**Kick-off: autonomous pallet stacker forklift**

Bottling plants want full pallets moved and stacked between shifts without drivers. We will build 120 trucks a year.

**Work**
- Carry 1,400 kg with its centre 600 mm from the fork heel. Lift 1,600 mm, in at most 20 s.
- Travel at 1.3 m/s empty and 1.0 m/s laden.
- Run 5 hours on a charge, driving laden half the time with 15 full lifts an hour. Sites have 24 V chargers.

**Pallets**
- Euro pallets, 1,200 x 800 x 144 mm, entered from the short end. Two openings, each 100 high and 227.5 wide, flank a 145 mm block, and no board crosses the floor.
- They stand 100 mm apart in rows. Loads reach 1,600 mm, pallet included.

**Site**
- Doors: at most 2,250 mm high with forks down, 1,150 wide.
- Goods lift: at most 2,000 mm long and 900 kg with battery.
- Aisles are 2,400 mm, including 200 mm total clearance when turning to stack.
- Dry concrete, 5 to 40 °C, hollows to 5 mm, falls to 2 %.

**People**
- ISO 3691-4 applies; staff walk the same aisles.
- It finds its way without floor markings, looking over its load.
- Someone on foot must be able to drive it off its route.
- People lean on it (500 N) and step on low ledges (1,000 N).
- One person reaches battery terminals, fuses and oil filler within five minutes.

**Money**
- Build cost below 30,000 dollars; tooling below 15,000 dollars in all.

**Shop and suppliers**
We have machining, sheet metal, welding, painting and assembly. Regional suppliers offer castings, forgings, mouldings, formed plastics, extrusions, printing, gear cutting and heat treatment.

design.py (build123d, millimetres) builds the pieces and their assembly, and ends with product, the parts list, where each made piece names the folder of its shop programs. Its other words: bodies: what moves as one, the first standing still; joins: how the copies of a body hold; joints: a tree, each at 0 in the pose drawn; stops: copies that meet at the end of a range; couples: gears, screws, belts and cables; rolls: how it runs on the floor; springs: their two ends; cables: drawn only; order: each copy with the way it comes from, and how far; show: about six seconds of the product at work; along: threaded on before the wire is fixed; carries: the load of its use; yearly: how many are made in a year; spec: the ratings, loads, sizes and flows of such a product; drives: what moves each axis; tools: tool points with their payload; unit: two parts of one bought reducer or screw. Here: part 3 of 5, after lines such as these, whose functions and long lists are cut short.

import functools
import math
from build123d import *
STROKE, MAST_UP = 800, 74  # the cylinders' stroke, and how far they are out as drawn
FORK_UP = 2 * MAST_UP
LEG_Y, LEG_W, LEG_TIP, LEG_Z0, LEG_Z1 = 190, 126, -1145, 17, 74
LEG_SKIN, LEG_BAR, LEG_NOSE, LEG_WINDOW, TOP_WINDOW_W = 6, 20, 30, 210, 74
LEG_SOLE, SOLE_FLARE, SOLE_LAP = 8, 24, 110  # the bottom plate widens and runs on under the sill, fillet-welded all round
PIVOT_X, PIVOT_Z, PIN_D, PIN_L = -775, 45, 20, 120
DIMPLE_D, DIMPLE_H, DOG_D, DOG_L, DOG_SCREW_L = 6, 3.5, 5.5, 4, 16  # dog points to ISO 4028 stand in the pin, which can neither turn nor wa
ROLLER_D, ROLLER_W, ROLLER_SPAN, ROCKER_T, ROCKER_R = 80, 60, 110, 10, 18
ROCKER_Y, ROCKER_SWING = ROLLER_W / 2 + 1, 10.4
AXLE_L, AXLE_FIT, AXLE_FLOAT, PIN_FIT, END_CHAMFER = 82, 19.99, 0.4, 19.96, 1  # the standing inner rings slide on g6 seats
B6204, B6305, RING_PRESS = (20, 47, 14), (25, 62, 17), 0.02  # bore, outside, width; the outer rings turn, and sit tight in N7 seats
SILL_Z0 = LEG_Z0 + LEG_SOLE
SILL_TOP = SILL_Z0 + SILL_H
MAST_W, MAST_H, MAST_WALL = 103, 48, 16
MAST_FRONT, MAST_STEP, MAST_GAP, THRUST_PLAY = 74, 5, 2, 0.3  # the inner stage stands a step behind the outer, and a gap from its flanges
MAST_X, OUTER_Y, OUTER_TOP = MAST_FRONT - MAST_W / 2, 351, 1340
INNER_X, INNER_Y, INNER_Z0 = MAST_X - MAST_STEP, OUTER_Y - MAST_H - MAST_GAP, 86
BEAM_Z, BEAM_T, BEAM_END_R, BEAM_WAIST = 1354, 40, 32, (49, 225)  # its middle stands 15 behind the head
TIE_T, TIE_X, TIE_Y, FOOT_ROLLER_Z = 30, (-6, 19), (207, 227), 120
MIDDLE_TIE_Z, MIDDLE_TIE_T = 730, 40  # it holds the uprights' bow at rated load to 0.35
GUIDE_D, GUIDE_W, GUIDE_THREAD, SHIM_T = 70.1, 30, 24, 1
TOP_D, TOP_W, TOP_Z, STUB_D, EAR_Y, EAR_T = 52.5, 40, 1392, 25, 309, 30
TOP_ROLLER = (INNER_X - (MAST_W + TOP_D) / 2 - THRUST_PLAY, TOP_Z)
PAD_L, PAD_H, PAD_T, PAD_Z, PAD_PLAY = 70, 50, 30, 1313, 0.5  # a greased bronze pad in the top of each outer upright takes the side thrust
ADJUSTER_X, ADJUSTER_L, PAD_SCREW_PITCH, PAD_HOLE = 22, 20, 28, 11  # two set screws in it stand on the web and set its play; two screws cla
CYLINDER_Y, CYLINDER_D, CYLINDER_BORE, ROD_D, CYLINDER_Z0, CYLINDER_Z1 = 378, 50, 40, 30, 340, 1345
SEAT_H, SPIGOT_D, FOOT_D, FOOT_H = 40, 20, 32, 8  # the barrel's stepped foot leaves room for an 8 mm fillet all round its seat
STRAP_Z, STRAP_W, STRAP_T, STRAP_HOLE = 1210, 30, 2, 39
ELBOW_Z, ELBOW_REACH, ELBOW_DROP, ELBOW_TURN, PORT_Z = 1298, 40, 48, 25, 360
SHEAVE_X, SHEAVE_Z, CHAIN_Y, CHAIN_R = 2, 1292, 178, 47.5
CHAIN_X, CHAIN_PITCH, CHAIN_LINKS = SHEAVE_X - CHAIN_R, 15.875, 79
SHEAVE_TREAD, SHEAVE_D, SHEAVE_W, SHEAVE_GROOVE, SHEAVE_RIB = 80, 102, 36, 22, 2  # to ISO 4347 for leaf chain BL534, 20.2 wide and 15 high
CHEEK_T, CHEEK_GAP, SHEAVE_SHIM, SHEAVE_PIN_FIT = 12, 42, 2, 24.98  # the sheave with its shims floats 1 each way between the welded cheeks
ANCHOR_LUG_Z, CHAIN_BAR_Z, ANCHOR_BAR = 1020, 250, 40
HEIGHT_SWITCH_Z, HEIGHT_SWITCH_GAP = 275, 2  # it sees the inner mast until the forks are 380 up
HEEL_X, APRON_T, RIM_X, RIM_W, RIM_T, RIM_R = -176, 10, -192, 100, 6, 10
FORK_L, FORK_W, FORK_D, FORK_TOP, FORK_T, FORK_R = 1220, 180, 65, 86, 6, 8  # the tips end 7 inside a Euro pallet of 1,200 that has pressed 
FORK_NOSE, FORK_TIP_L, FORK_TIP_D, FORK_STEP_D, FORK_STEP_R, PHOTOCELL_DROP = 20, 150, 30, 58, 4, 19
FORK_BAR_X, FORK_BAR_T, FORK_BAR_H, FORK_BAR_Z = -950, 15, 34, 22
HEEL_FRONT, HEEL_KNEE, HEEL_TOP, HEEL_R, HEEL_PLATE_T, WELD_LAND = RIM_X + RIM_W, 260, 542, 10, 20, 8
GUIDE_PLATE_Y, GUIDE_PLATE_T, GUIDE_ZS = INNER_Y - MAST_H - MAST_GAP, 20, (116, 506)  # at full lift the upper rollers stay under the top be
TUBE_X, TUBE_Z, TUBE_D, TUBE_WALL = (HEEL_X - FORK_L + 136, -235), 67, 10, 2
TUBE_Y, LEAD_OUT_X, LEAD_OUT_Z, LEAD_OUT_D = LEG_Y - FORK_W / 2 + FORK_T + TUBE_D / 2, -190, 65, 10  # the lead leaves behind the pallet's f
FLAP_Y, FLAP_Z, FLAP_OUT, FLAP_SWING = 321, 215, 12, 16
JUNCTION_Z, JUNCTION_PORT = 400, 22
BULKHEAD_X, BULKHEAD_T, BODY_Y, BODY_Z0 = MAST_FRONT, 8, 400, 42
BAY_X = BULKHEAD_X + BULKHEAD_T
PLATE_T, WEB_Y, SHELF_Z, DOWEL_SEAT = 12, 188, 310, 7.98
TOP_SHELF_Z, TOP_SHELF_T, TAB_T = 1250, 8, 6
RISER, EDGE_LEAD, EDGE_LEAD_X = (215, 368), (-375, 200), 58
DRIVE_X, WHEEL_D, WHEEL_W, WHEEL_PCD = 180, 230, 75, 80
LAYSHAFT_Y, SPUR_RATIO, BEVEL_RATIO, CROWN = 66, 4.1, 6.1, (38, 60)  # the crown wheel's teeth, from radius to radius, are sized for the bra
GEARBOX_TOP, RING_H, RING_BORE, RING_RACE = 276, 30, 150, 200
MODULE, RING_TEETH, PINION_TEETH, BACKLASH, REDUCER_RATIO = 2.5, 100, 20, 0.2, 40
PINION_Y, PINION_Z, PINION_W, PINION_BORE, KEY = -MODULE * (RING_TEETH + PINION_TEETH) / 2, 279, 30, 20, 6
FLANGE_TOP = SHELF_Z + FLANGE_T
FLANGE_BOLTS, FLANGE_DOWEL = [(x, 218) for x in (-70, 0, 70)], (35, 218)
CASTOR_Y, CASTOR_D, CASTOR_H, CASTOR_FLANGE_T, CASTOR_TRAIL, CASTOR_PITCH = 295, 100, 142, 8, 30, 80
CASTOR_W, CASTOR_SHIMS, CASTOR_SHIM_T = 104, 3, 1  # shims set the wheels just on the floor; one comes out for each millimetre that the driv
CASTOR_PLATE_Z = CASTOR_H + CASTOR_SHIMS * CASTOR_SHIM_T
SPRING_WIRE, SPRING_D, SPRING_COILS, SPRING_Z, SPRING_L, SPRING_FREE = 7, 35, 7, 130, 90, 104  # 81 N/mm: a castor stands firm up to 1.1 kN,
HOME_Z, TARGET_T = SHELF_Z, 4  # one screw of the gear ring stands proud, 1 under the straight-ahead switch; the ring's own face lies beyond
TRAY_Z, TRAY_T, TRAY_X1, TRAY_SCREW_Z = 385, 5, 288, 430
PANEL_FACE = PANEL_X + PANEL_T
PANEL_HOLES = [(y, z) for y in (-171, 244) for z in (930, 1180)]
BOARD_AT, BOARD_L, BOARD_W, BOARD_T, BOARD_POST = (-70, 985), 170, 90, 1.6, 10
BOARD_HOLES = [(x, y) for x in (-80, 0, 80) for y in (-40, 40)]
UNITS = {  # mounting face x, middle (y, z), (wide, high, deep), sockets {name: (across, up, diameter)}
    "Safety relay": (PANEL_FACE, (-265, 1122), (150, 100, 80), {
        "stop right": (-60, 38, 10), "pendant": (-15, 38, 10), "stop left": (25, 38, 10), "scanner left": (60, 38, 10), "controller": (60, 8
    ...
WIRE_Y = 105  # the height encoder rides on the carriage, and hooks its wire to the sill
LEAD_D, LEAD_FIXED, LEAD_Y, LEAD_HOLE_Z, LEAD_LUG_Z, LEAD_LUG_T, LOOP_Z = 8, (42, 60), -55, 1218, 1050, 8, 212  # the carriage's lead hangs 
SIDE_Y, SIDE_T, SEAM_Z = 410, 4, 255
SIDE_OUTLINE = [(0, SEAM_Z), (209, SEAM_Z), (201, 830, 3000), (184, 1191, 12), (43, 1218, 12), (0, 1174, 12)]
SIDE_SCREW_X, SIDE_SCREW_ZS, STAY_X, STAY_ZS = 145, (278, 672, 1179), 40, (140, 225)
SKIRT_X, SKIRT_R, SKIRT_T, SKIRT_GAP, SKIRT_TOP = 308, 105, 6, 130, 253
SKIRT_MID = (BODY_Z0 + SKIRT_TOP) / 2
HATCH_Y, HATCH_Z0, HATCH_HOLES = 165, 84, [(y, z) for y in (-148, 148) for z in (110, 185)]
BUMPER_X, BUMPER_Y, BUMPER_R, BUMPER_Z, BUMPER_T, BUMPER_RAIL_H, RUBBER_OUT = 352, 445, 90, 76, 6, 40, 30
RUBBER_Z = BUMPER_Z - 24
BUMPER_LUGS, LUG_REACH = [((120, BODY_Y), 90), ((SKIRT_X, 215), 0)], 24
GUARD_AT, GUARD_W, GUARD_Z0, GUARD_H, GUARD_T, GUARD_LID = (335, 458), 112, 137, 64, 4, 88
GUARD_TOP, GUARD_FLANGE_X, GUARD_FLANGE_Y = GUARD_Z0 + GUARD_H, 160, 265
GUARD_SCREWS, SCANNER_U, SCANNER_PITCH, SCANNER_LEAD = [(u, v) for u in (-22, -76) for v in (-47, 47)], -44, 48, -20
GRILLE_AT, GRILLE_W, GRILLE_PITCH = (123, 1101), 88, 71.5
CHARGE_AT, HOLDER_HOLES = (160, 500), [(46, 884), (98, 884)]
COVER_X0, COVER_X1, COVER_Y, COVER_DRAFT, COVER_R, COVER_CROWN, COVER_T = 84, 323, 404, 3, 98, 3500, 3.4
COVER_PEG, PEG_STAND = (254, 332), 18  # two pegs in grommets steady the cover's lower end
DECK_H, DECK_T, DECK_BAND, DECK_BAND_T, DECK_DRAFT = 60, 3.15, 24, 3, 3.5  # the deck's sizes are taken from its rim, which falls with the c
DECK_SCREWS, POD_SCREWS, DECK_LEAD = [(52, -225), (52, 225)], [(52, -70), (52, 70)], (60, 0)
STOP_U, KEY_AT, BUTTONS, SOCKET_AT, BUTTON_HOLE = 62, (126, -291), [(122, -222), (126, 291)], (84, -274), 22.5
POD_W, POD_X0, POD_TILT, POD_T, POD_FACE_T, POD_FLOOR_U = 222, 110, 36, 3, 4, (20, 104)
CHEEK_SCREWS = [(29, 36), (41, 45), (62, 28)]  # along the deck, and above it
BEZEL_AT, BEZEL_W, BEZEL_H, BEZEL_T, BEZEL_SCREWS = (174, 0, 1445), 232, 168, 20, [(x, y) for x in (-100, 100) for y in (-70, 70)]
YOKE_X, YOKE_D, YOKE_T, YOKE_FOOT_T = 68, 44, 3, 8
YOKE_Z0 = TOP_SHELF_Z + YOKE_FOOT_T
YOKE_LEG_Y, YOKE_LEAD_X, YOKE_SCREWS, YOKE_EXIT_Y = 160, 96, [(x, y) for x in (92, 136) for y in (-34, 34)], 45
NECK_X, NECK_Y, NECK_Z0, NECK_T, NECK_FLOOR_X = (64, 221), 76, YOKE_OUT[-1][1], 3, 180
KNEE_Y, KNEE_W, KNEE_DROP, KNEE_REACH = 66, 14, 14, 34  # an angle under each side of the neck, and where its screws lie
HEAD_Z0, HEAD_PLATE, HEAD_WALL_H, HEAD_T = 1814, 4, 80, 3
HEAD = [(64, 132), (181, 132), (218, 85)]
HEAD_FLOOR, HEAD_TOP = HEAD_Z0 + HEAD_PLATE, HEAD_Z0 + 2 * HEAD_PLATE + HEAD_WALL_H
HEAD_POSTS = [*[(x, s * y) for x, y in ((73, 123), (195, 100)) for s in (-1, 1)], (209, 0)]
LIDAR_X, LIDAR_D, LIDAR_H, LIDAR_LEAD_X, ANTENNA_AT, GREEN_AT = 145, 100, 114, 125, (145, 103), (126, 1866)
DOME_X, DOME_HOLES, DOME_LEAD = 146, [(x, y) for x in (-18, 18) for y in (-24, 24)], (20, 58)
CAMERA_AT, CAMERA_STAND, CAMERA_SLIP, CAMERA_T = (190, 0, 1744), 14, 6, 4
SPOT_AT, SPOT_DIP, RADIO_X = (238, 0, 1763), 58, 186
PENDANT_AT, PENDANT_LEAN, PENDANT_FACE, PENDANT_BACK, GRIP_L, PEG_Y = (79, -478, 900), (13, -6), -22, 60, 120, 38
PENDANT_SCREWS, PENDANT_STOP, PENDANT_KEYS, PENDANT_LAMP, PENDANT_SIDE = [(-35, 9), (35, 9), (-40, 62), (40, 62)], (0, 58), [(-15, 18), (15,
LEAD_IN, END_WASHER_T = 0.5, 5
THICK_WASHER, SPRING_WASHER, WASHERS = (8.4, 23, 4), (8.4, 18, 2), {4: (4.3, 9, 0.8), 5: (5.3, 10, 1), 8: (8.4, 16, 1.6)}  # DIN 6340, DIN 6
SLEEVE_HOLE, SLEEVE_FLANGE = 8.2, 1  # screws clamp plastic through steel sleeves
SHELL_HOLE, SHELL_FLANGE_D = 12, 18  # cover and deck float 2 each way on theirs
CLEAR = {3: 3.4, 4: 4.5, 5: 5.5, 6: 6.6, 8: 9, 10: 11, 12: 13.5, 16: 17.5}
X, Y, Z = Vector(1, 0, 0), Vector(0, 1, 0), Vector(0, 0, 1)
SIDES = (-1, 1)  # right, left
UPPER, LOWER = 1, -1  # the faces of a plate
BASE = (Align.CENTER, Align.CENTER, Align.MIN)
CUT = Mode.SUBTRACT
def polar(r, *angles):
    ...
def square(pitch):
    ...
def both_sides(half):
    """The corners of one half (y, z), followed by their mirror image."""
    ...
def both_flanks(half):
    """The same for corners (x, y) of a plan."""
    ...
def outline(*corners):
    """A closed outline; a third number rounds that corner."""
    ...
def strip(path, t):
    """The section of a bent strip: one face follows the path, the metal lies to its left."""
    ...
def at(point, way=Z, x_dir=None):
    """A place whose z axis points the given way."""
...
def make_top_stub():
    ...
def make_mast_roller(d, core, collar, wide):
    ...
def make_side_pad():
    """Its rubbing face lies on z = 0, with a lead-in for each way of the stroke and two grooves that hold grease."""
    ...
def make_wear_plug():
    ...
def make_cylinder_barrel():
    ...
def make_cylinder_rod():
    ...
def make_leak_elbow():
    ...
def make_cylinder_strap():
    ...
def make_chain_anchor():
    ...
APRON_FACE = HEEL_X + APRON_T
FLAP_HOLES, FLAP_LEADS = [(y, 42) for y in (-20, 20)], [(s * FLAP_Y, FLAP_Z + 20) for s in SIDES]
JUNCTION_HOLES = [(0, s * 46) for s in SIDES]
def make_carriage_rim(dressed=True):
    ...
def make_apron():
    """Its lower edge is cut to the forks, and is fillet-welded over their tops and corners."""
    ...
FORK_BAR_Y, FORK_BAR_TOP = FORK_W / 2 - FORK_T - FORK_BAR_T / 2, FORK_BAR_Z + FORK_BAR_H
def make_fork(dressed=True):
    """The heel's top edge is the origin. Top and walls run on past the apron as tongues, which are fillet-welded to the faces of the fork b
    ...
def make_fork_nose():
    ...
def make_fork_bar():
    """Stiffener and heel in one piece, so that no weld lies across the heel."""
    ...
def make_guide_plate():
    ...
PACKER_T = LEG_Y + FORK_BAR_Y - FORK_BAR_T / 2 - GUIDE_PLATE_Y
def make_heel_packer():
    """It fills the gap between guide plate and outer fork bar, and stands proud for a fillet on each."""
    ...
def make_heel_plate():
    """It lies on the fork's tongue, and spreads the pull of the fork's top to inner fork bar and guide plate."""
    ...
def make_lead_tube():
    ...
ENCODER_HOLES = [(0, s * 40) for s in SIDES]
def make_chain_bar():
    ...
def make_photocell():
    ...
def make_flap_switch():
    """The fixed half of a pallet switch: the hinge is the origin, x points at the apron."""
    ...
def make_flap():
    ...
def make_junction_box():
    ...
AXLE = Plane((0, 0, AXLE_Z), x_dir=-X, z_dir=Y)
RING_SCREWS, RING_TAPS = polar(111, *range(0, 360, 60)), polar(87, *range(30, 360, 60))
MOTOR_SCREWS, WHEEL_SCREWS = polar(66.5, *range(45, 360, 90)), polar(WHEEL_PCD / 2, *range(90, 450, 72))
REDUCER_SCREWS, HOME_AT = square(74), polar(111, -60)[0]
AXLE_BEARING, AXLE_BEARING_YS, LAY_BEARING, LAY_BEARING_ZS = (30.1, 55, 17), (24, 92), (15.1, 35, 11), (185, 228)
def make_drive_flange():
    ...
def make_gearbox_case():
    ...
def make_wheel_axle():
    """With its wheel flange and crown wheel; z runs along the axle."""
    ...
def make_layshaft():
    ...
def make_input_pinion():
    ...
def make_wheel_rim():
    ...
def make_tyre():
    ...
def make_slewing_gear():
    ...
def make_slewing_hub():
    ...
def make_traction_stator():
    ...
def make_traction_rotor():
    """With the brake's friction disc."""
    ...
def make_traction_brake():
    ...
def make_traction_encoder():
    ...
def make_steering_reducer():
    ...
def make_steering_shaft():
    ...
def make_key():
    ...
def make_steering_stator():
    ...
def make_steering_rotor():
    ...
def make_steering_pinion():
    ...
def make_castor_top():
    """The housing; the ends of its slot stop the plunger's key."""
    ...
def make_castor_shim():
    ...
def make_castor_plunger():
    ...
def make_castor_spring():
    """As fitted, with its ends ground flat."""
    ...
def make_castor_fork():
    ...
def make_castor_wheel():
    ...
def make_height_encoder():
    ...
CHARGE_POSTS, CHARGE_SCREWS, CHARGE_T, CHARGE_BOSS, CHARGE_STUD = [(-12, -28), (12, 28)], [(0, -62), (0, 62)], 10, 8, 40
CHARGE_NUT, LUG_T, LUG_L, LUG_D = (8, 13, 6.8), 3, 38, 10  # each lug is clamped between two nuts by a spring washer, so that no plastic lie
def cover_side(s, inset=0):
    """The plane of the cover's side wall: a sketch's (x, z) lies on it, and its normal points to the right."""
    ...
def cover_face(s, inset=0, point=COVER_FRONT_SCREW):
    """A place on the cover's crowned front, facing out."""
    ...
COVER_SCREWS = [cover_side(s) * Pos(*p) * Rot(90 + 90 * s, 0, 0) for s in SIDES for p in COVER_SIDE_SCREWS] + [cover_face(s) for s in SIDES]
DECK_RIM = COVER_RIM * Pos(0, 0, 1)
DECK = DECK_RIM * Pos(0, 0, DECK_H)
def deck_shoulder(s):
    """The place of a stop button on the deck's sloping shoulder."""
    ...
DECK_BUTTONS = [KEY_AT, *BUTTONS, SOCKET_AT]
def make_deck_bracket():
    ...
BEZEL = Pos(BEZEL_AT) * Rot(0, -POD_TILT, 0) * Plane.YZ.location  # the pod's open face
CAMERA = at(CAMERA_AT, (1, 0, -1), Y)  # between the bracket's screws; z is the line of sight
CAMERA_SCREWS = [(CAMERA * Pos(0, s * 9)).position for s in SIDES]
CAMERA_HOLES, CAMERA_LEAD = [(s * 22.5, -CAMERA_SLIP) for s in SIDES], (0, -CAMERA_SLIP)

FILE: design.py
def make_camera_glass():
    with BuildPart() as part:
        with BuildSketch(Plane.XY.offset(24)):
            SlotOverall(85, 20)
        extrude(amount=1)
        bore(8, 24.6, 25, [(x, 0) for x in (-30, -16, 4, 30)])
    return part.part


def make_dome_lidar():
    """It hangs from z = 0."""
    with BuildPart() as part:
        block((-32.5, 32.5), (-32.5, 32.5), (-36, 0), 5)
        with BuildSketch(Plane.XY.offset(-36)):
            with GridLocations(6, 65, 9, 2):
                Rectangle(3.5, 7)  # cooling fins
        extrude(amount=29, mode=CUT)
        turned((0, -36), (27, -36), (25, -41, 1), (0, -41))  # collar round the dome
        boss(14, 28, 42, [(-DOME_LEAD[0], -9)], ALONG_Y)
        bore(3, -7, 0, DOME_HOLES)
    return part.part


def make_lidar_dome():
    with BuildPart() as part:
        turned((0, -41), (21, -41), (21, -60, 18), (0, -60))
    return part.part


def head_plan():
    return outline(*both_flanks([HEAD[0], *[(*c, 2 * HEAD_T + 4) for c in HEAD[1:]]]))


RADIO_HOLES = [(RADIO_X, s * 60) for s in SIDES]


def make_head_floor():
    with BuildPart() as part:
        with BuildSketch():
            add(head_plan())
            add(outline(*both_flanks([(HEAD[2][0], 14), (SPOT_AT[0] + 12, 14, 10)])))  # the spot lamp hangs from this tongue
            with Locations((124, 0)):
                RectangleRounded(98, 136, 8, mode=CUT)
        extrude(amount=HEAD_PLATE)
        bore(5, 0, HEAD_PLATE, HEAD_POSTS)
        bore(4, 0, HEAD_PLATE, RADIO_HOLES)
        bore(CLEAR[6], 0, HEAD_PLATE, [SPOT_AT[:2]])
    return part.part


def make_head_wall():
    with BuildPart() as part:
        pad(strip(both_flanks([HEAD[0], *[(*c, 2 * HEAD_T + 4) for c in HEAD[1:]]])[::-1], HEAD_T), HEAD_WALL_H)
        bore(BUTTON_HOLE, -HEAD[0][1], HEAD[0][1], [(GREEN_AT[0], GREEN_AT[1] - HEAD_FLOOR)], Plane.XZ)
    return part.part


def make_head_back():
    with BuildPart() as part:
        block((HEAD_T - HEAD[0][1], HEAD[0][1] - HEAD_T), (0, HEAD_WALL_H), (0, HEAD_T))
    return part.part


LIDAR_SCREWS, LIDAR_BASE_H = polar(38, 0, 120, 240), 38


def make_head_lid():
    with BuildPart() as part:
        pad(head_plan(), HEAD_PLATE)
        bore(CLEAR[5], 0, HEAD_PLATE, HEAD_POSTS)
        bore(CLEAR[4], 0, HEAD_PLATE, [(LIDAR_X + x, y) for x, y in LIDAR_SCREWS])
        bore(16, 0, HEAD_PLATE, [(LIDAR_LEAD_X, 0)])
        bore(8.2, 0, HEAD_PLATE, [(ANTENNA_AT[0], s * ANTENNA_AT[1]) for s in SIDES])
    return part.part


def make_lidar_base():
    with BuildPart() as part:
        turned((0, 0), (LIDAR_D / 2, 0), (LIDAR_D / 2, LIDAR_BASE_H, 2), (0, LIDAR_BASE_H))
        bore(4, 0, 10, LIDAR_SCREWS)
    return part.part


def make_lidar_window():
    with BuildPart() as part:
        boss(LIDAR_D - 3, LIDAR_BASE_H, LIDAR_H - 12)
    return part.part


def make_lidar_cap():
    with BuildPart() as part:
        turned((0, LIDAR_H - 12), (LIDAR_D / 2, LIDAR_H - 12), (LIDAR_D / 2, LIDAR_H, 5), (0, LIDAR_H))
    return part.part


def make_antenna():
    with BuildPart() as part:
        turned((0, -8), (4, -8), (4, 0), (6, 0), (6, 8), (4.5, 10), (4.5, 40), (3.5, 44), (3, 114, 2), (0, 114))
    return part.part


RADIO_PORTS = {"loom": (32, 20), "lidar": (0, 38), "dome": (-32, 20)}  # (y, z) on its back


def make_radio():
    with BuildPart() as part:
        block((-10, 10), (-67, 67), (0, 3), 3)
        block((-15, 15), (-50, 50), (0, 52), 3)
        boss(10, -21, -15, RADIO_PORTS.values(), Plane.YZ)
        boss(7, -55, 55, [(0, 30)], ALONG_Y)
        bore(CLEAR[4], 0, 3, [(0, y) for _, y in RADIO_HOLES])
    return part.part


SPOT, SPOT_BACK, SPOT_FACE, STIRRUP_Y = Rot(0, 90 + SPOT_DIP, 0), -30, 20, 35


def make_spot_lamp():
    top = HEAD_Z0 - SPOT_AT[2]
    with BuildPart() as part:
        turned((0, SPOT_BACK), (16, SPOT_BACK, 8), (28, 0, 50), (28, SPOT_FACE + 3, 2), (21, SPOT_FACE + 3), (21, SPOT_FACE), (0, SPOT_FACE), place=SPOT)
        with BuildSketch(Plane(SPOT).offset(SPOT_BACK)):
            with PolarLocations(27, 14):
                Rectangle(12, 4)  # cooling ribs
        extrude(amount=42, mode=CUT)
        pad(strip(both_sides([(STIRRUP_Y, -9), (STIRRUP_Y, top, 6)]), 3), 20, Plane.YZ.offset(-10))
        boss(14, -STIRRUP_Y, STIRRUP_Y, plane=ALONG_Y)
        for s in SIDES:
            bore(5, *sorted((s * STIRRUP_Y, s * (STIRRUP_Y - 12))), plane=ALONG_Y)
        boss(14, top - 7, top)
        bore(6, top - 7, top)
    return part.part


def make_spot_lens():
    with BuildPart() as part:
        turned((0, SPOT_FACE), (20.8, SPOT_FACE), (20.8, SPOT_FACE + 4, 3), (0, SPOT_FACE + 6), place=SPOT)
    return part.part


# ---------------------------------------------------------------- side plates, bumper, scanners and pendant

def side_plate(part, outward, dressed):
    pad(outline(*SIDE_OUTLINE), outward * SIDE_T)
    if dressed:
        break_rims(part, LOWER, UPPER)
    with Locations(*[at((SIDE_SCREW_X, z, outward * SIDE_T), outward * Z) for z in SIDE_SCREW_ZS]):
        CounterSinkHole(CLEAR[5] / 2, 5.6, depth=SIDE_T, counter_sink_angle=90)


GRILLE_HOLES = square(GRILLE_PITCH)


def make_right_side_plate(dressed=True):
    with BuildPart() as part:
        side_plate(part, UPPER, dressed)
        bore(72, 0, SIDE_T, [GRILLE_AT])
        bore(CLEAR[4], 0, SIDE_T, [(GRILLE_AT[0] + x, GRILLE_AT[1] + y) for x, y in GRILLE_HOLES])
        bore(CLEAR[6], 0, SIDE_T, HOLDER_HOLES)
    return part.part


def make_left_side_plate(dressed=True):
    with BuildPart() as part:
        side_plate(part, LOWER, dressed)
        bore(16, -SIDE_T, 0, [(CHARGE_AT[0] + x, CHARGE_AT[1] - y) for x, y in CHARGE_POSTS])  # charging contacts
        bore(CLEAR[5], -SIDE_T, 0, [(CHARGE_AT[0] + x, CHARGE_AT[1] + y) for x, y in CHARGE_SCREWS])
    return part.part


GRILLE_T = 2

def make_grille():
    with BuildSketch() as slots:
        for r in range(36, 8, -6):
            Circle(r)
            Circle(r - 3.5, mode=CUT)
        for turn in (0, 90):
            Rectangle(3, GRILLE_W, rotation=turn, mode=CUT)
    with BuildPart() as part:
        block((-GRILLE_W / 2, GRILLE_W / 2), (-GRILLE_W / 2, GRILLE_W / 2), (0, GRILLE_T), 4)
        pad(slots.sketch, GRILLE_T, mode=CUT)
        bore(CLEAR[4], 0, GRILLE_T, GRILLE_HOLES)
    return part.part


def make_sounder():
    with BuildPart() as part:
        block((-40, 40), (-40, 40), (-6, 0), 4)
        turned((0, -6), (34, -6), (20, -24), (20, -34), (0, -34))
        turned((0, 0), (32, 0), (10, -12), (0, -12), mode=CUT)
        bore(4, -6, 0, GRILLE_HOLES)
    return part.part


def make_service_hatch(dressed=True):
    with BuildPart() as part:
        block((-HATCH_Y, HATCH_Y), (HATCH_Z0, SKIRT_TOP), (0, SIDE_T), 4)
        if dressed:
            break_rims(part, UPPER)
        bore(CLEAR[6], 0, SIDE_T, HATCH_HOLES)
    return part.part


BUMPER_PATH = both_flanks([(4, -BUMPER_Y), (BUMPER_X, -BUMPER_Y, BUMPER_R)])
BUMPER_LUG_PLACES = [Pos(x, s * y, BUMPER_Z) * Rot(0, 0, s * a) for s in SIDES for (x, y), a in BUMPER_LUGS]


def make_bumper_plate(dressed=True):
    with BuildPart() as part:
        pad(outline(*BUMPER_PATH, *both_flanks([(4, BODY_Y + 2), (SKIRT_X + 2, BODY_Y + 2, SKIRT_R + 2)])), BUMPER_T)
        if dressed:
            break_rims(part, LOWER, UPPER)
        bore(CLEAR[8], 0, BUMPER_T, [tuple((p * Pos(LUG_REACH, 0)).position)[:2] for p in BUMPER_LUG_PLACES])
    return part.part


def make_bumper_rail(dressed=True):
    with BuildPart() as part:
        pad(strip(BUMPER_PATH, SIDE_T), -BUMPER_RAIL_H)
        if dressed:
            break_rims(part, LOWER)
        bore(12, BUMPER_Y - SIDE_T, BUMPER_Y, [(EDGE_LEAD_X, RUBBER_Z - BUMPER_Z)], Plane.XZ)  # the contact edge's lead leaves by its back
    return part.part


def make_bumper_rib():
    with BuildPart() as part:
        pad(outline((0, 0), (30, 0), (30, 3), (4, 22), (0, 22)), SIDE_T, Plane.XZ.offset(-SIDE_T / 2))
    return part.part


def make_contact_edge():
    with BuildPart() as part:
        with BuildLine():
            FilletPolyline(*[c[:2] for c in BUMPER_PATH], radius=BUMPER_R)
        with BuildSketch(Plane.YZ.offset(BUMPER_PATH[0][0])):
            with Locations((-BUMPER_Y, 0)):
                add(outline(*both_flanks([(0, 19), (-8, 19), (-9, 17), (-RUBBER_OUT, 17, 15)])))
        sweep()
    return part.part


def make_guard_lid():
    with BuildPart() as part:
        block((-GUARD_LID, 0), (-GUARD_W / 2, GUARD_W / 2), (0, HEAD_T), 2 * GUARD_T)
        bore(CLEAR[5], 0, HEAD_T, GUARD_SCREWS)
        bore(CLEAR[4], 0, HEAD_T, [(SCANNER_U + x, y) for x, y in square(SCANNER_PITCH)])
    return part.part


SCANNER_H = 66


def make_scanner():
    """It hangs from z = 0."""
    with BuildPart() as part:
        block((-31, 31), (-31, 31), (-SCANNER_H, 0), 6)
        boss(10, -37, -28, [(s * SCANNER_LEAD, SKIRT_MID - GUARD_TOP) for s in SIDES], Plane.YZ)
        bore(4, -9, 0, square(SCANNER_PITCH))
    return part.part


def make_scanner_hood():
    with BuildPart() as part:
        turned((0, -SCANNER_H), (24, -SCANNER_H), (28, -SCANNER_H - 30), (28, -SCANNER_H - 34, 2), (0, -SCANNER_H - 34))
    return part.part


PENDANT = Pos(PENDANT_AT) * Rot(*PENDANT_LEAN, 0)
PENDANT_PLATE_Y, PENDANT_PLATE_T = PENDANT_FACE + 9, 3
PENDANT_SIDE_X = 48


def pendant_face(inset=0):
    with BuildSketch() as sketch:
        with BuildLine():
            Polyline((inset - 51, 70 - inset / 2), (inset - 44, inset), (44 - inset, inset), (51 - inset, 70 - inset / 2))
            ThreePointArc((51 - inset, 70 - inset / 2), (0, 86 - inset), (inset - 51, 70 - inset / 2))
        make_face()
        fillet(sketch.vertices(), 9 - inset)
    return sketch.sketch


def make_pendant_housing():
    with BuildPart() as part:
        pad(pendant_face(), PENDANT_FACE - PENDANT_BACK, Plane.XZ.offset(-PENDANT_FACE))
        fillet(part.faces().sort_by(Axis.Y)[-1].edges(), 6)
        pad(pendant_face(4), PENDANT_FACE - PENDANT_BACK + 5, Plane.XZ.offset(-PENDANT_FACE), CUT)
        boss(11, -PENDANT_PLATE_Y, 4 - PENDANT_BACK, PENDANT_SCREWS, Plane.XZ)
        bore(2.4, -PENDANT_PLATE_Y, -PENDANT_PLATE_Y - 10, PENDANT_SCREWS, Plane.XZ)
        block((-16, 16), (-17, 19), (-GRIP_L, 0), 12)
        block((-19, 19), (-19, 32), (-GRIP_L, 7 - GRIP_L), 14)
        bore(11, -GRIP_L, 4)  # the gland cuts its M12 thread at the foot
        boss(22, 0, 26, [(0, PEG_Y)])
        bore(14.6, 0, 22, [(0, PEG_Y)])
        boss(22, PENDANT_SIDE_X - 9, PENDANT_SIDE_X + 1.5, [PENDANT_SIDE], Plane.YZ)
        bore(12.4, PENDANT_SIDE_X - 9, PENDANT_SIDE_X + 2, [PENDANT_SIDE], Plane.YZ)
    return part.part


def make_pendant_plate():
    with BuildPart() as part:
        pad(pendant_face(4.4), PENDANT_PLATE_T)
        bore(BUTTON_HOLE, 0, PENDANT_PLATE_T, [PENDANT_STOP])
        bore(12.2, 0, PENDANT_PLATE_T, PENDANT_KEYS)
        bore(8.2, 0, PENDANT_PLATE_T, [PENDANT_LAMP])
        bore(3.2, 0, PENDANT_PLATE_T, PENDANT_SCREWS)
    return part.part


def make_small_button(d=12):
    with BuildPart() as part:
        turned((0, -14), (d / 2, -14), (d / 2, 0), (d / 2 + 2, 0), (d / 2 + 2, 2), (d / 2 - 1, 2), (d / 2 - 1, 5, 1.5), (0, 5))
    return part.part


RELIEF_L = 76


def make_bend_relief():
    with BuildPart() as part:
        ribs = [(r - 0.1 * k, -24 - 6 * k - dz) for k in range(8) for r, dz in ((7.2, 0), (7.2, 3), (5.6, 3), (5.6, 6))]
        turned((3, 10), (6, 10), (6, 0), (9, 0), (8, -22), *ribs, (4.5, -RELIEF_L), (3, -RELIEF_L))
    return part.part


HOLDER_T = 8


def make_pendant_holder():
    with BuildPart() as part:
        with Locations(PENDANT):
            with Locations((0, PEG_Y + 14, -8)):
                Box(26, 52, 16)
            with Locations((0, PEG_Y, 0)):
                Cone(7, 6.6, 20, align=BASE)
        split(bisect_by=Plane.XZ.offset(SIDE_Y + 1))
        pad(outline((30, 863, 5), (118, 863, 5), (118, 888, 10), (108, 907, 5), (30, 907, 5)), HOLDER_T, Plane.XZ.offset(SIDE_Y))
        bore(SLEEVE_HOLE, SIDE_Y, SIDE_Y + HOLDER_T, HOLDER_HOLES, Plane.XZ)
    return part.part


# ---------------------------------------------------------------- standard fasteners

HEADS = {"ISO4762": {3: 5.5, 4: 7, 5: 8.5, 6: 10, 8: 13, 10: 16, 12: 18}, "ISO7380": {4: 7.6, 5: 9.5, 6: 10.5, 8: 14}, "TAPPING": {2.9: 5.5}}


@functools.cache
def make_screw(standard, d, length):
    r = d / 2
    top = {"ISO4762": d, "ISO7380": 0.55 * d, "TAPPING": 0.83 * d}.get(standard, 0)
    with BuildPart() as part:
        if standard == "ISO10642":
            turned((0, -length), (r, -length), (r, -0.62 * d), (1.12 * d, 0), (0, 0))
        elif standard == "ISO4028":
            boss(d, DOG_L - length, 0)
            boss(DOG_D, -length, 0)
        else:
            boss(d, -length, 0)
        if standard in HEADS:
            head = HEADS[standard][d] / 2
            turned((0, 0), (head, 0), (head, top, (0.1 if standard == "ISO4762" else 0.8) * top), (0, top))
        with BuildSketch(Plane.XY.offset(top)):
            RegularPolygon((0.4 if standard == "ISO4762" else 0.28) * d, 6, major_radius=False)
        extrude(amount=-0.42 * d, mode=CUT)
    return part.part


def make_nut(d, flats, high):
    with BuildPart() as part:
        with BuildSketch():
            RegularPolygon(flats / 2, 6, major_radius=False)
            Circle(d / 2, mode=CUT)
        extrude(amount=high)
    return part.part


def make_lock_nut(d, flats, high, collar):
    """A nut with a nylon ring."""
    with BuildPart() as part:
        add(make_nut(d, flats, high))
        turned((d / 2, high), (0.47 * flats, high), (0.4 * flats, high + collar), (d / 2, high + collar))
    return part.part


def make_gland():
    """M16 x 1.5, closed on the carriage's lead."""
    with BuildPart() as part:
        add(make_nut(LEAD_D, 19, 3.5))
        turned((LEAD_D / 2, -8), (8, -8), (8, 0), (7.6, 0), (7.6, 5.5), (10.6, 5.5), (10.6, 25, 5), (LEAD_D / 2, 25))
    return part.part


def make_post(d, flats, length):
    """A hexagon spacer with a stud below z = 0 and a tapped top."""
    with BuildPart() as part:
        with BuildSketch():
            RegularPolygon(flats / 2, 6, major_radius=False)
        extrude(amount=length)
        boss(d, -d - 2, 0)
        bore(d, length - min(2.5 * d, length - 2), length)
    return part.part


def make_sleeve(length, flange=SHELL_FLANGE_D):
    """Its flange lies on z = 0."""
    with BuildPart() as part:
        turned((3.1, -length), (4, -length), (4, 0), (flange / 2, 0), (flange / 2, SLEEVE_FLANGE), (3.1, SLEEVE_FLANGE))
    return part.part


def make_grommet(d, length):
    """Its flange lies on z = 0; the shank is a little larger than its hole."""
    r = d / 2
    with BuildPart() as part:
        turned((r - 2, -length), (r - 0.5, -length), (r + 0.1, 1 - length), (r + 0.1, 0), (r + 1.5, 0), (r + 1.5, 2, 1), (r - 2, 2, 1))
    return part.part


def make_dowel(d, length):
    with BuildPart() as part:
        boss(d, 0, length)
        chamfer(part.edges().filter_by(GeomType.CIRCLE), 0.1 * d)
    return part.part


# ---------------------------------------------------------------- places: right before left, rear before front

def side(y):
    """For a plate sketched in (x, z): it lies from y toward the right."""
    return Plane.XZ.offset(-y).location


def sides(inner, outer):
    return [side(-inner), side(outer)]


def front(x):
    """For a plate sketched in (y, z): it lies from x forward."""
    return Plane.YZ.offset(x).location


def flipped(z, t=0):
    """A left-hand piece at z, and the same piece turned over for the right."""
    return [Pos(0, 0, z + t) * Rot(180, 0, 0), Pos(0, 0, z)]


def pattern(place, points, z=0, under=False):
    """Places at points of a face; under turns them to face the other way."""
    return [place * Pos(*p, z) * Rot(180 * under, 0, 0) for p in points]


def each(places, *local):
    return [place * inner for place in places for inner in local]


def copies(piece, places):
    return [place * piece for place in places]


def lifted(z):
    return Pos(0, 0, z)


def under(z):
    return Pos(0, 0, z) * Rot(180, 0, 0)


HOME, MAST, FORK, DRIVE = Location(), lifted(MAST_UP), lifted(FORK_UP), Pos(DRIVE_X, 0, 0)
PIVOTS = [Pos(PIVOT_X, s * LEG_Y, PIVOT_Z) for s in SIDES]
LEG_BARS = each(PIVOTS, *[Pos(0, s * LEG_BAR_Y) for s in SIDES])
PIVOT_BUSHES, NIPPLES = (each(PIVOTS, *[at((0, s * y, 0), s * Y) for s in SIDES]) for y in (ROCKER_Y + ROCKER_T, PIN_L / 2))
LOAD_ROLLERS = each(PIVOTS, *[at((s * ROLLER_SPAN / 2, 0, ROLLER_DROP), Y) for s in SIDES])
LOAD_BEARINGS = each(LOAD_ROLLERS, under(-ROLLER_SHOULDER), lifted(ROLLER_SHOULDER))
UPRIGHTS = [Pos(MAST_X, 0) * Rot(0, 0, 90 + 90 * s) for s in SIDES]  # -y points outward
CYLINDERS = [Pos(MAST_X, s * CYLINDER_Y, CYLINDER_Z0) for s in SIDES]
ELBOWS = [Pos(MAST_X, s * CYLINDER_Y, ELBOW_Z) * Rot(0, 0, s * ELBOW_TURN) for s in SIDES]
STAYS = [at((STAY_X, s * (SIDE_Y - SIDE_T), sum(STAY_ZS) / 2), s * Y, X) for s in SIDES]
INNERS = [MAST * Pos(INNER_X, s * INNER_Y, INNER_Z0) * Rot(0, 0, 90 + 90 * s) for s in SIDES]
GUIDES = [*[FORK * at((INNER_X, s * GUIDE_PLATE_Y, z), s * Y) for s in SIDES for z in GUIDE_ZS], *[MAST * at((MAST_X, s * INNER_Y, FOOT_ROLLER_Z), s * Y) for s in SIDES]]
TOPS = [at((TOP_ROLLER[0], s * EAR_Y, TOP_Z), -s * Y) for s in SIDES]
PADS = [at((MAST_FRONT - MAST_WALL - PAD_L / 2, s * (INNER_Y + PAD_PLAY), PAD_Z), -s * Y, X) for s in SIDES]
PAD_WASHERS = [at((MAST_FRONT, s * PAD_Y, z), X) for s in SIDES for z in PAD_SCREW_ZS]
HEIGHT_SWITCH = at((INNER_FRONT + HEIGHT_SWITCH_GAP, *HEIGHT_SWITCH_AT), -X)
SHEAVES = [MAST * at((SHEAVE_X, s * CHAIN_Y, SHEAVE_Z), s * Y) for s in SIDES]
SHEAVE_BEARINGS = each(SHEAVES, under(-SHEAVE_RIB / 2), lifted(SHEAVE_RIB / 2))
END_WASHERS = [*each(TOPS, under(-EAR_T)), *each(SHEAVES, under(-CHEEK_GAP / 2 - CHEEK_T)), *each(CYLINDERS, under(-SEAT_H))]
ANCHORS = [*[Pos(SHEAVE_X + CHAIN_R, s * CHAIN_Y, ANCHOR_LUG_Z) for s in SIDES], *[FORK * Pos(CHAIN_X, s * CHAIN_Y, CHAIN_BAR_Z) for s in SIDES]]
BEAM = MAST * Pos(MAST_X, 0, BEAM_Z)
GLANDS = [Pos(*LEAD_FIXED) * under(LEAD_LUG_Z), FORK * Pos(CHAIN_X, LEAD_Y) * under(CHAIN_BAR_Z)]
FORKS = [FORK * Pos(HEEL_X, s * LEG_Y, FORK_TOP) for s in SIDES]
PHOTOCELLS = each(FORKS, at((-FORK_L, 0, -PHOTOCELL_DROP), -X))
FLAPS = [FORK * Pos(HEEL_X - FLAP_OUT, s * FLAP_Y, FLAP_Z) for s in SIDES]
JUNCTION = FORK * front(APRON_FACE) * Pos(0, JUNCTION_Z)
WHEEL, GEARMOTOR, PINION_TURN = DRIVE * AXLE.location, DRIVE * Pos(0, PINION_Y, FLANGE_TOP), Rot(0, 0, 180 / PINION_TEETH)
HOME_SWITCH = DRIVE * at((*HOME_AT, HOME_Z), -Z)
RING_SEATS = pattern(DRIVE, RING_SCREWS, GEARBOX_TOP + RING_H - 9)
CASTORS = [Pos(DRIVE_X, s * CASTOR_Y) for s in SIDES]
ENCODER, WIRE_EYE = FORK * Pos(CHAIN_X, WIRE_Y, CHAIN_BAR_Z + ANCHOR_BAR), Pos(CHAIN_X, WIRE_Y, SILL_TOP)
BOARD = front(PANEL_FACE + BOARD_POST) * Pos(*BOARD_AT)
GUARDS = [Pos(GUARD_AT[0], s * GUARD_AT[1], GUARD_TOP) * Rot(0, 0, 45 * s) for s in SIDES]
SHOULDERS, PENDANT_PLATE = [DECK_RIM * deck_shoulder(s) for s in SIDES], PENDANT * side(PENDANT_PLATE_Y)
COLLAR_T = 1
STOP_PLACES = [*each(SHOULDERS, lifted(COLLAR_T)), PENDANT_PLATE * Pos(*PENDANT_STOP, PENDANT_PLATE_T)]
GREEN_LAMPS = [at((GREEN_AT[0], s * HEAD[0][1], GREEN_AT[1]), s * Y) for s in SIDES]
PANEL_NUTS = [*each(SHOULDERS, under(-DECK_T)), *pattern(DECK, DECK_BUTTONS, -DECK_T, True), *each(GREEN_LAMPS, under(-HEAD_T)), PENDANT_PLATE * Pos(*PENDANT_STOP) * under(0)]
PENDANT_BUTTONS = [*pattern(PENDANT_PLATE, PENDANT_KEYS, PENDANT_PLATE_T), PENDANT * at((PENDANT_SIDE_X + 1.5, *PENDANT_SIDE), X)]
LIDAR, DOME, RADIO, LENS = Pos(LIDAR_X, 0, HEAD_TOP), Pos(DOME_X, 0, NECK_Z0), Pos(RADIO_X, 0, HEAD_FLOOR), CAMERA * Pos(0, -CAMERA_SLIP, CAMERA_STAND)
BRACKET_WASHERS = [at((p.X, s * NECK_Y, p.Z), s * Y) for s in SIDES for p in CAMERA_SCREWS]
KNEES = [Pos(YOKE_X + YOKE_D, s * KNEE_Y, NECK_Z0) for s in SIDES]
LAMP = PENDANT_PLATE * Pos(*PENDANT_LAMP, PENDANT_PLATE_T)
ANTENNAS = [Pos(ANTENNA_AT[0], s * ANTENNA_AT[1], HEAD_TOP) for s in SIDES]
PEGS = [cover_face(s, COVER_T + 0.03, COVER_PEG) for s in SIDES]
SKIRT_U = -103.4  # the skirt's corner, from the guard's face
LARGE_GROMMETS = [*pattern(front(BAY_X), BULKHEAD_LEADS[:1]), *pattern(front(BULKHEAD_X), BULKHEAD_LEADS[1:], under=True), *[Pos(RISER[0], s * RISER[1], SHELF_Z) for s in SIDES],
                  *pattern(lifted(TOP_SHELF_Z - TOP_SHELF_T), TOP_SHELF_LEADS, under=True), *[Pos(YOKE_X + YOKE_D / 2, s * YOKE_EXIT_Y, NECK_Z0) for s in SIDES]]
SMALL_GROMMETS = [*[guard * at((SKIRT_U, s * SCANNER_LEAD, SKIRT_MID - GUARD_TOP), X) for s, guard in zip(SIDES, GUARDS)], *pattern(FORK * front(APRON_FACE), FLAP_LEADS), DOME * Pos(*DOME_LEAD) * under(0),
                  *each(PEGS, lifted(-PEG_STAND)), DECK * Pos(*DECK_LEAD, POD_T)]
DECK_SLEEVES, HOLDER_SLEEVES = pattern(DECK, DECK_SCREWS), pattern(side(-SIDE_Y), HOLDER_HOLES, HOLDER_T)
GRILLE, CHARGER = side(-SIDE_Y) * Pos(*GRILLE_AT), at((CHARGE_AT[0], SIDE_Y, CHARGE_AT[1]), Y, X)
CHARGE_LUGS = pattern(CHARGER, CHARGE_POSTS, -CHARGE_BOSS - CHARGE_NUT[2], True)


def unit_place(name):
    return front(UNITS[name][0]) * Pos(*UNITS[name][1])


SCREWS = {  # standard, thread, length, places; screws in tapped steel go in with medium thread locker
    "Pin set screw": ("ISO4028", 8, DOG_SCREW_L, each(LEG_BARS, lifted(DOG_TIP + DOG_SCREW_L))),
    "Axle set screw": ("ISO4026", 5, 6, each(PIVOTS, *[at((s * (ROLLER_SPAN / 2 + AXLE_FIT / 2 + 6), y * (ROCKER_Y + ROCKER_T / 2), ROLLER_DROP), s * X) for s in SIDES for y in SIDES])),
    "Castor screw": ("ISO4762", 10, 25, [p for c in CASTORS for p in pattern(c, square(CASTOR_PITCH), CASTOR_H - CASTOR_FLANGE_T, True)]),
    "Wheel screw": ("ISO4762", 10, 25, pattern(WHEEL, WHEEL_SCREWS, -10, True)),
    "Gear ring screw": ("ISO4762", 8, 35, [*RING_SEATS[:-1], RING_SEATS[-1] * lifted(TARGET_T)]),
    "Hub ring screw": ("ISO4762", 8, 35, pattern(DRIVE, RING_TAPS, FLANGE_TOP)),
    "Motor screw": ("ISO4762", 6, 20, pattern(DRIVE, MOTOR_SCREWS, GEARBOX_TOP + 12)),
    "Gearmotor screw": ("ISO4762", 6, 25, pattern(GEARMOTOR, REDUCER_SCREWS, 10)),
    "Pinion screw": ("ISO4762", 8, 20, [DRIVE * Pos(0, PINION_Y) * under(PINION_Z - THICK_WASHER[2])]),
    "Flange bolt": ("ISO4762", 12, 35, pattern(DRIVE, [(x, s * y) for s in SIDES for x, y in FLANGE_BOLTS], FLANGE_TOP)),
    "End screw": ("ISO4762", 12, 25, each(END_WASHERS, lifted(END_WASHER_T))),
    "Pad adjuster": ("ISO4026", 12, ADJUSTER_L, each(PADS, *[Pos(s * ADJUSTER_X, 0, ADJUSTER_L - PAD_TO_WEB) for s in SIDES])),
    "Pad screw": ("ISO4762", 8, 35, each(PAD_WASHERS, lifted(THICK_WASHER[2]))),
    "Rod screw": ("ISO10642", 12, 60, pattern(BEAM, [(0, s * CYLINDER_Y) for s in SIDES], BEAM_T)),
    "Strap screw": ("ISO4762", 6, 10, each(UPRIGHTS, *[at((s * STRAP_HOLE, -OUTER_Y - STRAP_T, STRAP_Z), -Y) for s in SIDES])),
    "Flap screw": ("ISO4762", 5, 16, each(FLAPS, *[at((FLAP_OUT - 6, *p), -X) for p in FLAP_HOLES])),
    "Junction screw": ("ISO4762", 4, 10, pattern(JUNCTION, JUNCTION_HOLES, 3)),
    "Encoder screw": ("ISO4762", 4, 10, pattern(ENCODER, ENCODER_HOLES, 3)),
    "Tray screw": ("ISO4762", 8, 14, pattern(front(BAY_X), TRAY_HOLES, TRAY_T)),
    "Battery screw": ("ISO4762", 8, 14, pattern(front(BAY_X), BATTERY_HOLES, 5)),
    "Pack screw": ("ISO4762", 8, 20, pattern(front(BAY_X), PACK_SCREWS, 10)),
    "Plate screw": ("ISO4762", 6, 25, pattern(front(PANEL_FACE), PANEL_HOLES)),
    "Box screw": ("ISO4762", 4, 10, [p for name, unit in UNITS.items() for p in pattern(front(unit[0]), unit_holes(name), 3)]),
    "Board screw": ("ISO4762", 3, 8, pattern(BOARD, BOARD_HOLES, BOARD_T)),
    "Yoke screw": ("ISO4762", 8, 16, [p for s in SIDES for p in pattern(Pos(0, s * YOKE_LEG_Y), YOKE_SCREWS, YOKE_Z0)]),
    "Knee screw": ("ISO7380", 4, 8, each(KNEES, at((NECK_T, 0, -KNEE_DROP), X), Pos(KNEE_REACH, 0) * under(-NECK_T))),
    "Dome screw": ("ISO4762", 3, 8, pattern(DOME, DOME_HOLES, NECK_T)),
    "Camera screw": ("ISO4762", 3, 8, pattern(CAMERA, CAMERA_HOLES, CAMERA_STAND - CAMERA_T, True)),
    "Bracket screw": ("ISO7380", 4, 8, each(BRACKET_WASHERS, lifted(WASHERS[4][2]))),
    "Spot screw": ("ISO4762", 6, 10, [Pos(SPOT_AT[0], 0, HEAD_FLOOR)]),
    "Radio screw": ("ISO4762", 4, 8, pattern(lifted(HEAD_FLOOR), RADIO_HOLES, 3)),
    "Lidar screw": ("ISO4762", 4, 12, pattern(LIDAR, LIDAR_SCREWS, -HEAD_PLATE, True)),
    "Lid screw": ("ISO4762", 5, 14, pattern(lifted(HEAD_TOP), HEAD_POSTS, WASHERS[5][2])),
    "Cover screw": ("ISO7380", 6, 12, each(COVER_SCREWS, lifted(SLEEVE_FLANGE))),
    "Deck screw": ("ISO7380", 6, 14, [*each(DECK_SLEEVES, lifted(SLEEVE_FLANGE)), *pattern(DECK, POD_SCREWS, POD_T)]),
    "Pod screw": ("ISO7380", 4, 8, [DECK * at((u, s * POD_W / 2, w), s * Y) for s in SIDES for u, w in CHEEK_SCREWS]),
    "Bezel screw": ("ISO7380", 4, 25, pattern(BEZEL, BEZEL_SCREWS, BEZEL_T)),
    "Side plate screw": ("ISO10642", 5, 12, [at((SIDE_SCREW_X, s * SIDE_Y, z), s * Y) for s in SIDES for z in SIDE_SCREW_ZS]),
    "Grille screw": ("ISO7380", 4, 12, pattern(GRILLE, GRILLE_HOLES, GRILLE_T)),
    "Holder screw": ("ISO7380", 6, 20, each(HOLDER_SLEEVES, lifted(SLEEVE_FLANGE))),
    "Charger screw": ("ISO4762", 5, 20, pattern(CHARGER, CHARGE_SCREWS, CHARGE_T)),
    "Hatch screw": ("ISO7380", 6, 10, pattern(front(SKIRT_X), HATCH_HOLES, SIDE_T)),
    "Stay screw": ("ISO7380", 8, 20, [at((STAY_X, s * SIDE_Y, z), s * Y) for s in SIDES for z in STAY_ZS]),
    "Bumper screw": ("ISO7380", 8, 20, each(BUMPER_LUG_PLACES, Pos(LUG_REACH, 0, BUMPER_T))),
    "Guard screw": ("ISO4762", 5, 12, [p for g in GUARDS for p in pattern(g, GUARD_SCREWS, HEAD_T)]),
    "Scanner screw": ("ISO4762", 4, 10, [p for g in GUARDS for p in pattern(g * Pos(SCANNER_U, 0), square(SCANNER_PITCH), HEAD_T)]),
    "Pendant screw": ("TAPPING", 2.9, 9.5, pattern(PENDANT_PLATE, PENDANT_SCREWS, PENDANT_PLATE_T)),
}


def screws(name):
    return copies(make_screw(*SCREWS[name][:3]), SCREWS[name][3])


if __name__ == "__main__":
    assembly = Compound(children=[
        # chassis
        lifted(SILL_Z0) * make_sill(),  # Sill-1
        *copies(make_leg_bottom(), each(PIVOTS, lifted(LEG_BAR_Z - LEG_SOLE))),  # Leg bottom
        *copies(make_leg_bar(), LEG_BARS),  # Leg bar
        *copies(make_leg_nose(), each(PIVOTS, Pos(LEG_END + LEG_NOSE / 2, 0, LEG_BAR_Z))),  # Leg nose
        *copies(make_leg_top(), each(PIVOTS, lifted(LEG_BAR_Z + LEG_BAR_H))),  # Leg top
        *copies(make_outer_upright(), each(UPRIGHTS, Pos(0, -OUTER_Y, SILL_TOP))),  # Outer upright
        *copies(make_roller_ear(), sides(EAR_Y, EAR_Y + EAR_T)),  # Roller ear

        *copies(make_cylinder_seat(), CYLINDERS),  # Cylinder seat
        *copies(make_side_stay(), STAYS),  # Side stay
        front(BULKHEAD_X) * make_bulkhead(),  # Bulkhead-1
        *copies(make_anchor_lug(), ANCHORS[:2]),  # Anchor lug
        Pos(*LEAD_FIXED, LEAD_LUG_Z) * make_lead_lug(),  # Lead lug-1
        *copies(make_web(), sides(WEB_Y, WEB_Y + PLATE_T)),  # Web
        *copies(make_castor_plate(), flipped(CASTOR_PLATE_Z, PLATE_T)),  # Castor plate
        *copies(make_skirt(), flipped(SKIRT_MID)),  # Skirt
        *copies(make_shelf(), flipped(SHELF_Z - PLATE_T, PLATE_T)),  # Shelf
        *copies(make_lower_side(), sides(SIDE_Y - SIDE_T, SIDE_Y)),  # Lower side
        *copies(make_side_lug(), each(sides(BODY_Y, BODY_Y + TAB_T), *[Pos(0, z) for z in SIDE_SCREW_ZS])),  # Side lug
        *copies(make_scanner_guard(), flipped(GUARD_Z0 + GUARD_H / 2)),  # Scanner guard
        *copies(make_guard_bar(), each(GUARDS, *[Pos(0, v) for _, v in GUARD_SCREWS[:2]])),  # Guard bar
        *copies(make_bumper_lug(), BUMPER_LUG_PLACES),  # Bumper lug
        lifted(TOP_SHELF_Z - TOP_SHELF_T) * make_top_shelf(),  # Top shelf-1
        *copies(make_side_tab(), [cover_side(-1, COVER_T + TAB_T), cover_side(1, COVER_T)]),  # Side tab
        *copies(make_front_tab(), [cover_face(s, COVER_T + TAB_T + 0.03) for s in SIDES]),  # Front tab
        *copies(make_peg_tab(), each(PEGS, lifted(-PEG_STAND - TAB_T))),  # Peg tab
        *copies(make_deck_bracket(), [Pos(0, y) for _, y in DECK_SCREWS + POD_SCREWS]),  # Deck bracket
        # load rollers and castors
        *copies(make_rocker(), each(PIVOTS, *sides(ROCKER_Y, ROCKER_Y + ROCKER_T))),  # Rocker
        *copies(make_pivot_bush(), PIVOT_BUSHES),  # Pivot bush
        *copies(make_rocker_pin(), each(PIVOTS, Rot(90, 0, 0))),  # Rocker pin
        *copies(make_grease_nipple(), NIPPLES),  # Grease nipple
        *copies(make_roller_axle(), LOAD_ROLLERS),  # Roller axle
        *copies(make_load_roller(), LOAD_ROLLERS),  # Load roller
        *copies(make_ring(B6204[0], 28.6, B6204[2]), LOAD_BEARINGS),  # Roller bearing inner ring
        *copies(make_ring(29.2, *B6204[1:]), LOAD_BEARINGS),  # Roller bearing outer ring
        *copies(make_ring(20.1, 28, 1), each(LOAD_BEARINGS, lifted(B6204[2]))),  # Roller shim
        *screws("Pin set screw"),  # Pin set screw
        *screws("Axle set screw"),  # Axle set screw
        *copies(make_castor_top(), CASTORS),  # Castor top
        *copies(make_castor_spring(), each(CASTORS, lifted(SPRING_Z))),  # Castor spring
        *copies(make_castor_plunger(), CASTORS),  # Castor plunger
        *copies(make_castor_fork(), CASTORS),  # Castor fork
        *copies(make_castor_wheel(), each(CASTORS, at((-CASTOR_TRAIL, 0, CASTOR_D / 2), Y))),  # Castor wheel
        *copies(make_castor_shim(), each(CASTORS, *[lifted(CASTOR_H + k * CASTOR_SHIM_T) for k in range(CASTOR_SHIMS)])),  # Castor shim
        *screws("Castor screw"),  # Castor screw
        # drive unit
        DRIVE * make_gearbox_case(),  # Gearbox case-1
        WHEEL * make_wheel_axle(),  # Wheel axle-1
        *copies(make_ring(*AXLE_BEARING), [WHEEL * lifted(y) for y in AXLE_BEARING_YS]),  # Axle taper bearing
        WHEEL * lifted(17) * make_ring(29.4, 47.2, 7),  # Axle seal-1
        DRIVE * Pos(0, LAYSHAFT_Y) * make_layshaft(),  # Layshaft-1
        *copies(make_ring(*LAY_BEARING), [DRIVE * Pos(0, LAYSHAFT_Y, z) for z in LAY_BEARING_ZS]),  # Layshaft bearing
        DRIVE * make_input_pinion(),  # Input pinion-1
        WHEEL * make_wheel_rim(),  # Wheel rim-1
        WHEEL * make_tyre(),  # Drive tyre-1
        *screws("Wheel screw"),  # Wheel screw
        DRIVE * make_slewing_gear(),  # Slewing gear-1
        DRIVE * make_slewing_hub(),  # Slewing hub-1
        RING_SEATS[-1] * make_ring(8.4, 13, TARGET_T),  # Target spacer-1
        *screws("Gear ring screw"),  # Gear ring screw
        DRIVE * lifted(SHELF_Z) * make_drive_flange(),  # Drive flange-1
        *screws("Hub ring screw"),  # Hub ring screw
        DRIVE * make_traction_stator(),  # Traction stator-1
        DRIVE * make_traction_rotor(),  # Traction rotor-1
        DRIVE * make_traction_brake(),  # Traction brake-1
        DRIVE * make_traction_encoder(),  # Traction encoder-1
        *screws("Motor screw"),  # Motor screw
        GEARMOTOR * make_steering_reducer(),  # Steering reducer-1
        GEARMOTOR * make_steering_stator(),  # Steering stator-1
        GEARMOTOR * make_steering_rotor(),  # Steering rotor-1
        GEARMOTOR * PINION_TURN * make_steering_shaft(),  # Steering shaft-1
        GEARMOTOR * PINION_TURN * make_key(),  # Pinion key-1
        DRIVE * Pos(0, PINION_Y, PINION_Z) * PINION_TURN * make_steering_pinion(),  # Steering pinion-1
        DRIVE * Pos(0, PINION_Y) * under(PINION_Z) * make_ring(*THICK_WASHER),  # Pinion washer-1
        *screws("Pinion screw"),  # Pinion screw
        *screws("Gearmotor screw"),  # Gearmotor screw
        HOME_SWITCH * make_photocell(),  # Straight-ahead switch-1
        *copies(make_dowel(8, 30), [DRIVE * Pos(FLANGE_DOWEL[0], s * FLANGE_DOWEL[1], SHELF_Z - PLATE_T) for s in SIDES]),  # Flange dowel
        *screws("Flange bolt"),  # Flange bolt
        # inner mast and lift
        INNERS[0] * make_inner_upright(),  # Inner upright-1
        INNERS[1] * make_left_inner_upright(),  # Left inner upright-1
        *copies(make_rail_end(), [MAST * Pos(INNER_REAR + MAST_WALL / 2, s * INNER_FLANGE_Y, BEAM_Z) for s in SIDES]),  # Rail end
        MAST * lifted(INNER_Z0) * make_foot_tie(),  # Foot tie-1
        MAST * lifted(MIDDLE_TIE_Z) * make_middle_tie(),  # Middle tie-1
        BEAM * make_top_beam(),  # Top beam-1
        *copies(make_sheave_cheek(), [MAST * Pos(SHEAVE_X, s * CHAIN_Y, SHEAVE_Z) * p for s in SIDES for p in sides(CHEEK_GAP / 2, CHEEK_GAP / 2 + CHEEK_T)]),  # Sheave cheek
        *copies(make_sheave(), SHEAVES),  # Sheave
        *copies(make_ring(B6305[0], 37, B6305[2]), SHEAVE_BEARINGS),  # Sheave bearing inner ring
        *copies(make_ring(37.6, *B6305[1:]), SHEAVE_BEARINGS),  # Sheave bearing outer ring
        *copies(make_ring(25.1, 35, SHEAVE_SHIM), each(SHEAVES, *[lifted(k * (B6305[2] + SHEAVE_SHIM) - SHEAVE_SHIM / 2) for k in (-1, 0, 1)])),  # Sheave shim
        *copies(make_sheave_pin(), each(SHEAVES, under(CHEEK_GAP / 2 + CHEEK_T))),  # Sheave pin
        WIRE_EYE * make_wire_eye(),  # Wire eye-1
        *copies(make_gland(), GLANDS),  # Lead gland
        *copies(make_ring(26, 37, SHIM_T), GUIDES + TOPS),  # Stub shim
        *copies(make_guide_stub(), GUIDES),  # Guide stub
        *copies(make_mast_roller(GUIDE_D, *GUIDE_RING), GUIDES),  # Guide roller
        *copies(make_top_stub(), TOPS),  # Top stub
        *copies(make_mast_roller(TOP_D, *TOP_RING), TOPS),  # Top roller
        *copies(make_ring(13, 35, END_WASHER_T), END_WASHERS),  # End washer
        *screws("End screw"),  # End screw
        *copies(make_side_pad(), PADS),  # Side pad
        *screws("Pad adjuster"),  # Pad adjuster
        *copies(make_ring(*THICK_WASHER), PAD_WASHERS),  # Pad washer
        *screws("Pad screw"),  # Pad screw
        *copies(make_wear_plug(), pattern(front(BAY_X), FRONT_PLUGS)),  # Front wear plug
        HEIGHT_SWITCH * make_photocell(),  # Height switch-1
        *copies(make_cylinder_barrel(), CYLINDERS),  # Cylinder barrel
        *copies(make_cylinder_rod(), each(CYLINDERS, MAST)),  # Cylinder rod
        *copies(make_leak_elbow(), ELBOWS),  # Leak-off elbow
        *copies(make_nut(12, 19, 9), each(ELBOWS, Pos(ELBOW_REACH, 0, 8 - ELBOW_DROP) * Rot(0, 0, 30))),  # Leak-off nut
        *copies(make_cylinder_strap(), each(UPRIGHTS, Pos(0, -CYLINDER_Y, STRAP_Z) * Rot(0, 0, 180))),  # Cylinder strap
        *screws("Strap screw"),  # Strap screw
        *screws("Rod screw"),  # Rod screw
        *copies(make_chain_anchor(), ANCHORS),  # Chain anchor
        *copies(make_nut(16, 24, 14.8), each(ANCHORS, Rot(0, 0, 30) * under(0), Rot(0, 0, 30) * lifted(ANCHOR_BAR))),  # Anchor nut
        ENCODER * make_height_encoder(),  # Height encoder-1
        *screws("Encoder screw"),  # Encoder screw
        # carriage
        FORK * front(HEEL_X) * make_apron(),  # Apron-1
        FORK * front(RIM_X) * make_carriage_rim(),  # Carriage rim-1
        *copies(make_guide_plate(), each([FORK], *sides(GUIDE_PLATE_Y - GUIDE_PLATE_T, GUIDE_PLATE_Y))),  # Guide plate
        *copies(make_heel_packer(), each([FORK], *sides(GUIDE_PLATE_Y, GUIDE_PLATE_Y + PACKER_T))),  # Heel packer
        *copies(make_heel_plate(), flipped(FORK_TOP + FORK_UP, HEEL_PLATE_T)),  # Heel plate
        FORK * Pos(CHAIN_X, 0, CHAIN_BAR_Z) * make_chain_bar(),  # Chain bar-1
        *copies(make_fork(), FORKS),  # Fork
        *copies(make_fork_bar(), [FORK * side(s * LEG_Y + k * FORK_BAR_Y + FORK_BAR_T / 2) for s in SIDES for k in SIDES]),  # Fork bar
        *copies(make_lead_tube(), [FORK * at((TUBE_X[0], s * TUBE_Y, TUBE_Z), X) for s in SIDES]),  # Lead tube
        *copies(make_fork_nose(), each(FORKS, Pos(FORK_NOSE / 2 - FORK_L, 0, -FORK_TIP_D / 2))),  # Fork nose
        *copies(make_photocell(), PHOTOCELLS),  # Fork photocell
        *copies(make_nut(12, 17, 4), [HOME_SWITCH * under(HOME_Z - FLANGE_TOP), *each(PHOTOCELLS, under(-FORK_NOSE)), at((BAY_X, *HEIGHT_SWITCH_AT), X)]),  # Sensor nut
        *copies(make_flap_switch(), FLAPS),  # Pallet switch
        *copies(make_flap(), each(FLAPS, Rot(0, FLAP_SWING, 0))),  # Pallet flap
        *screws("Flap screw"),  # Flap screw
        JUNCTION * make_junction_box(),  # Junction box-1
        *screws("Junction screw"),  # Junction screw
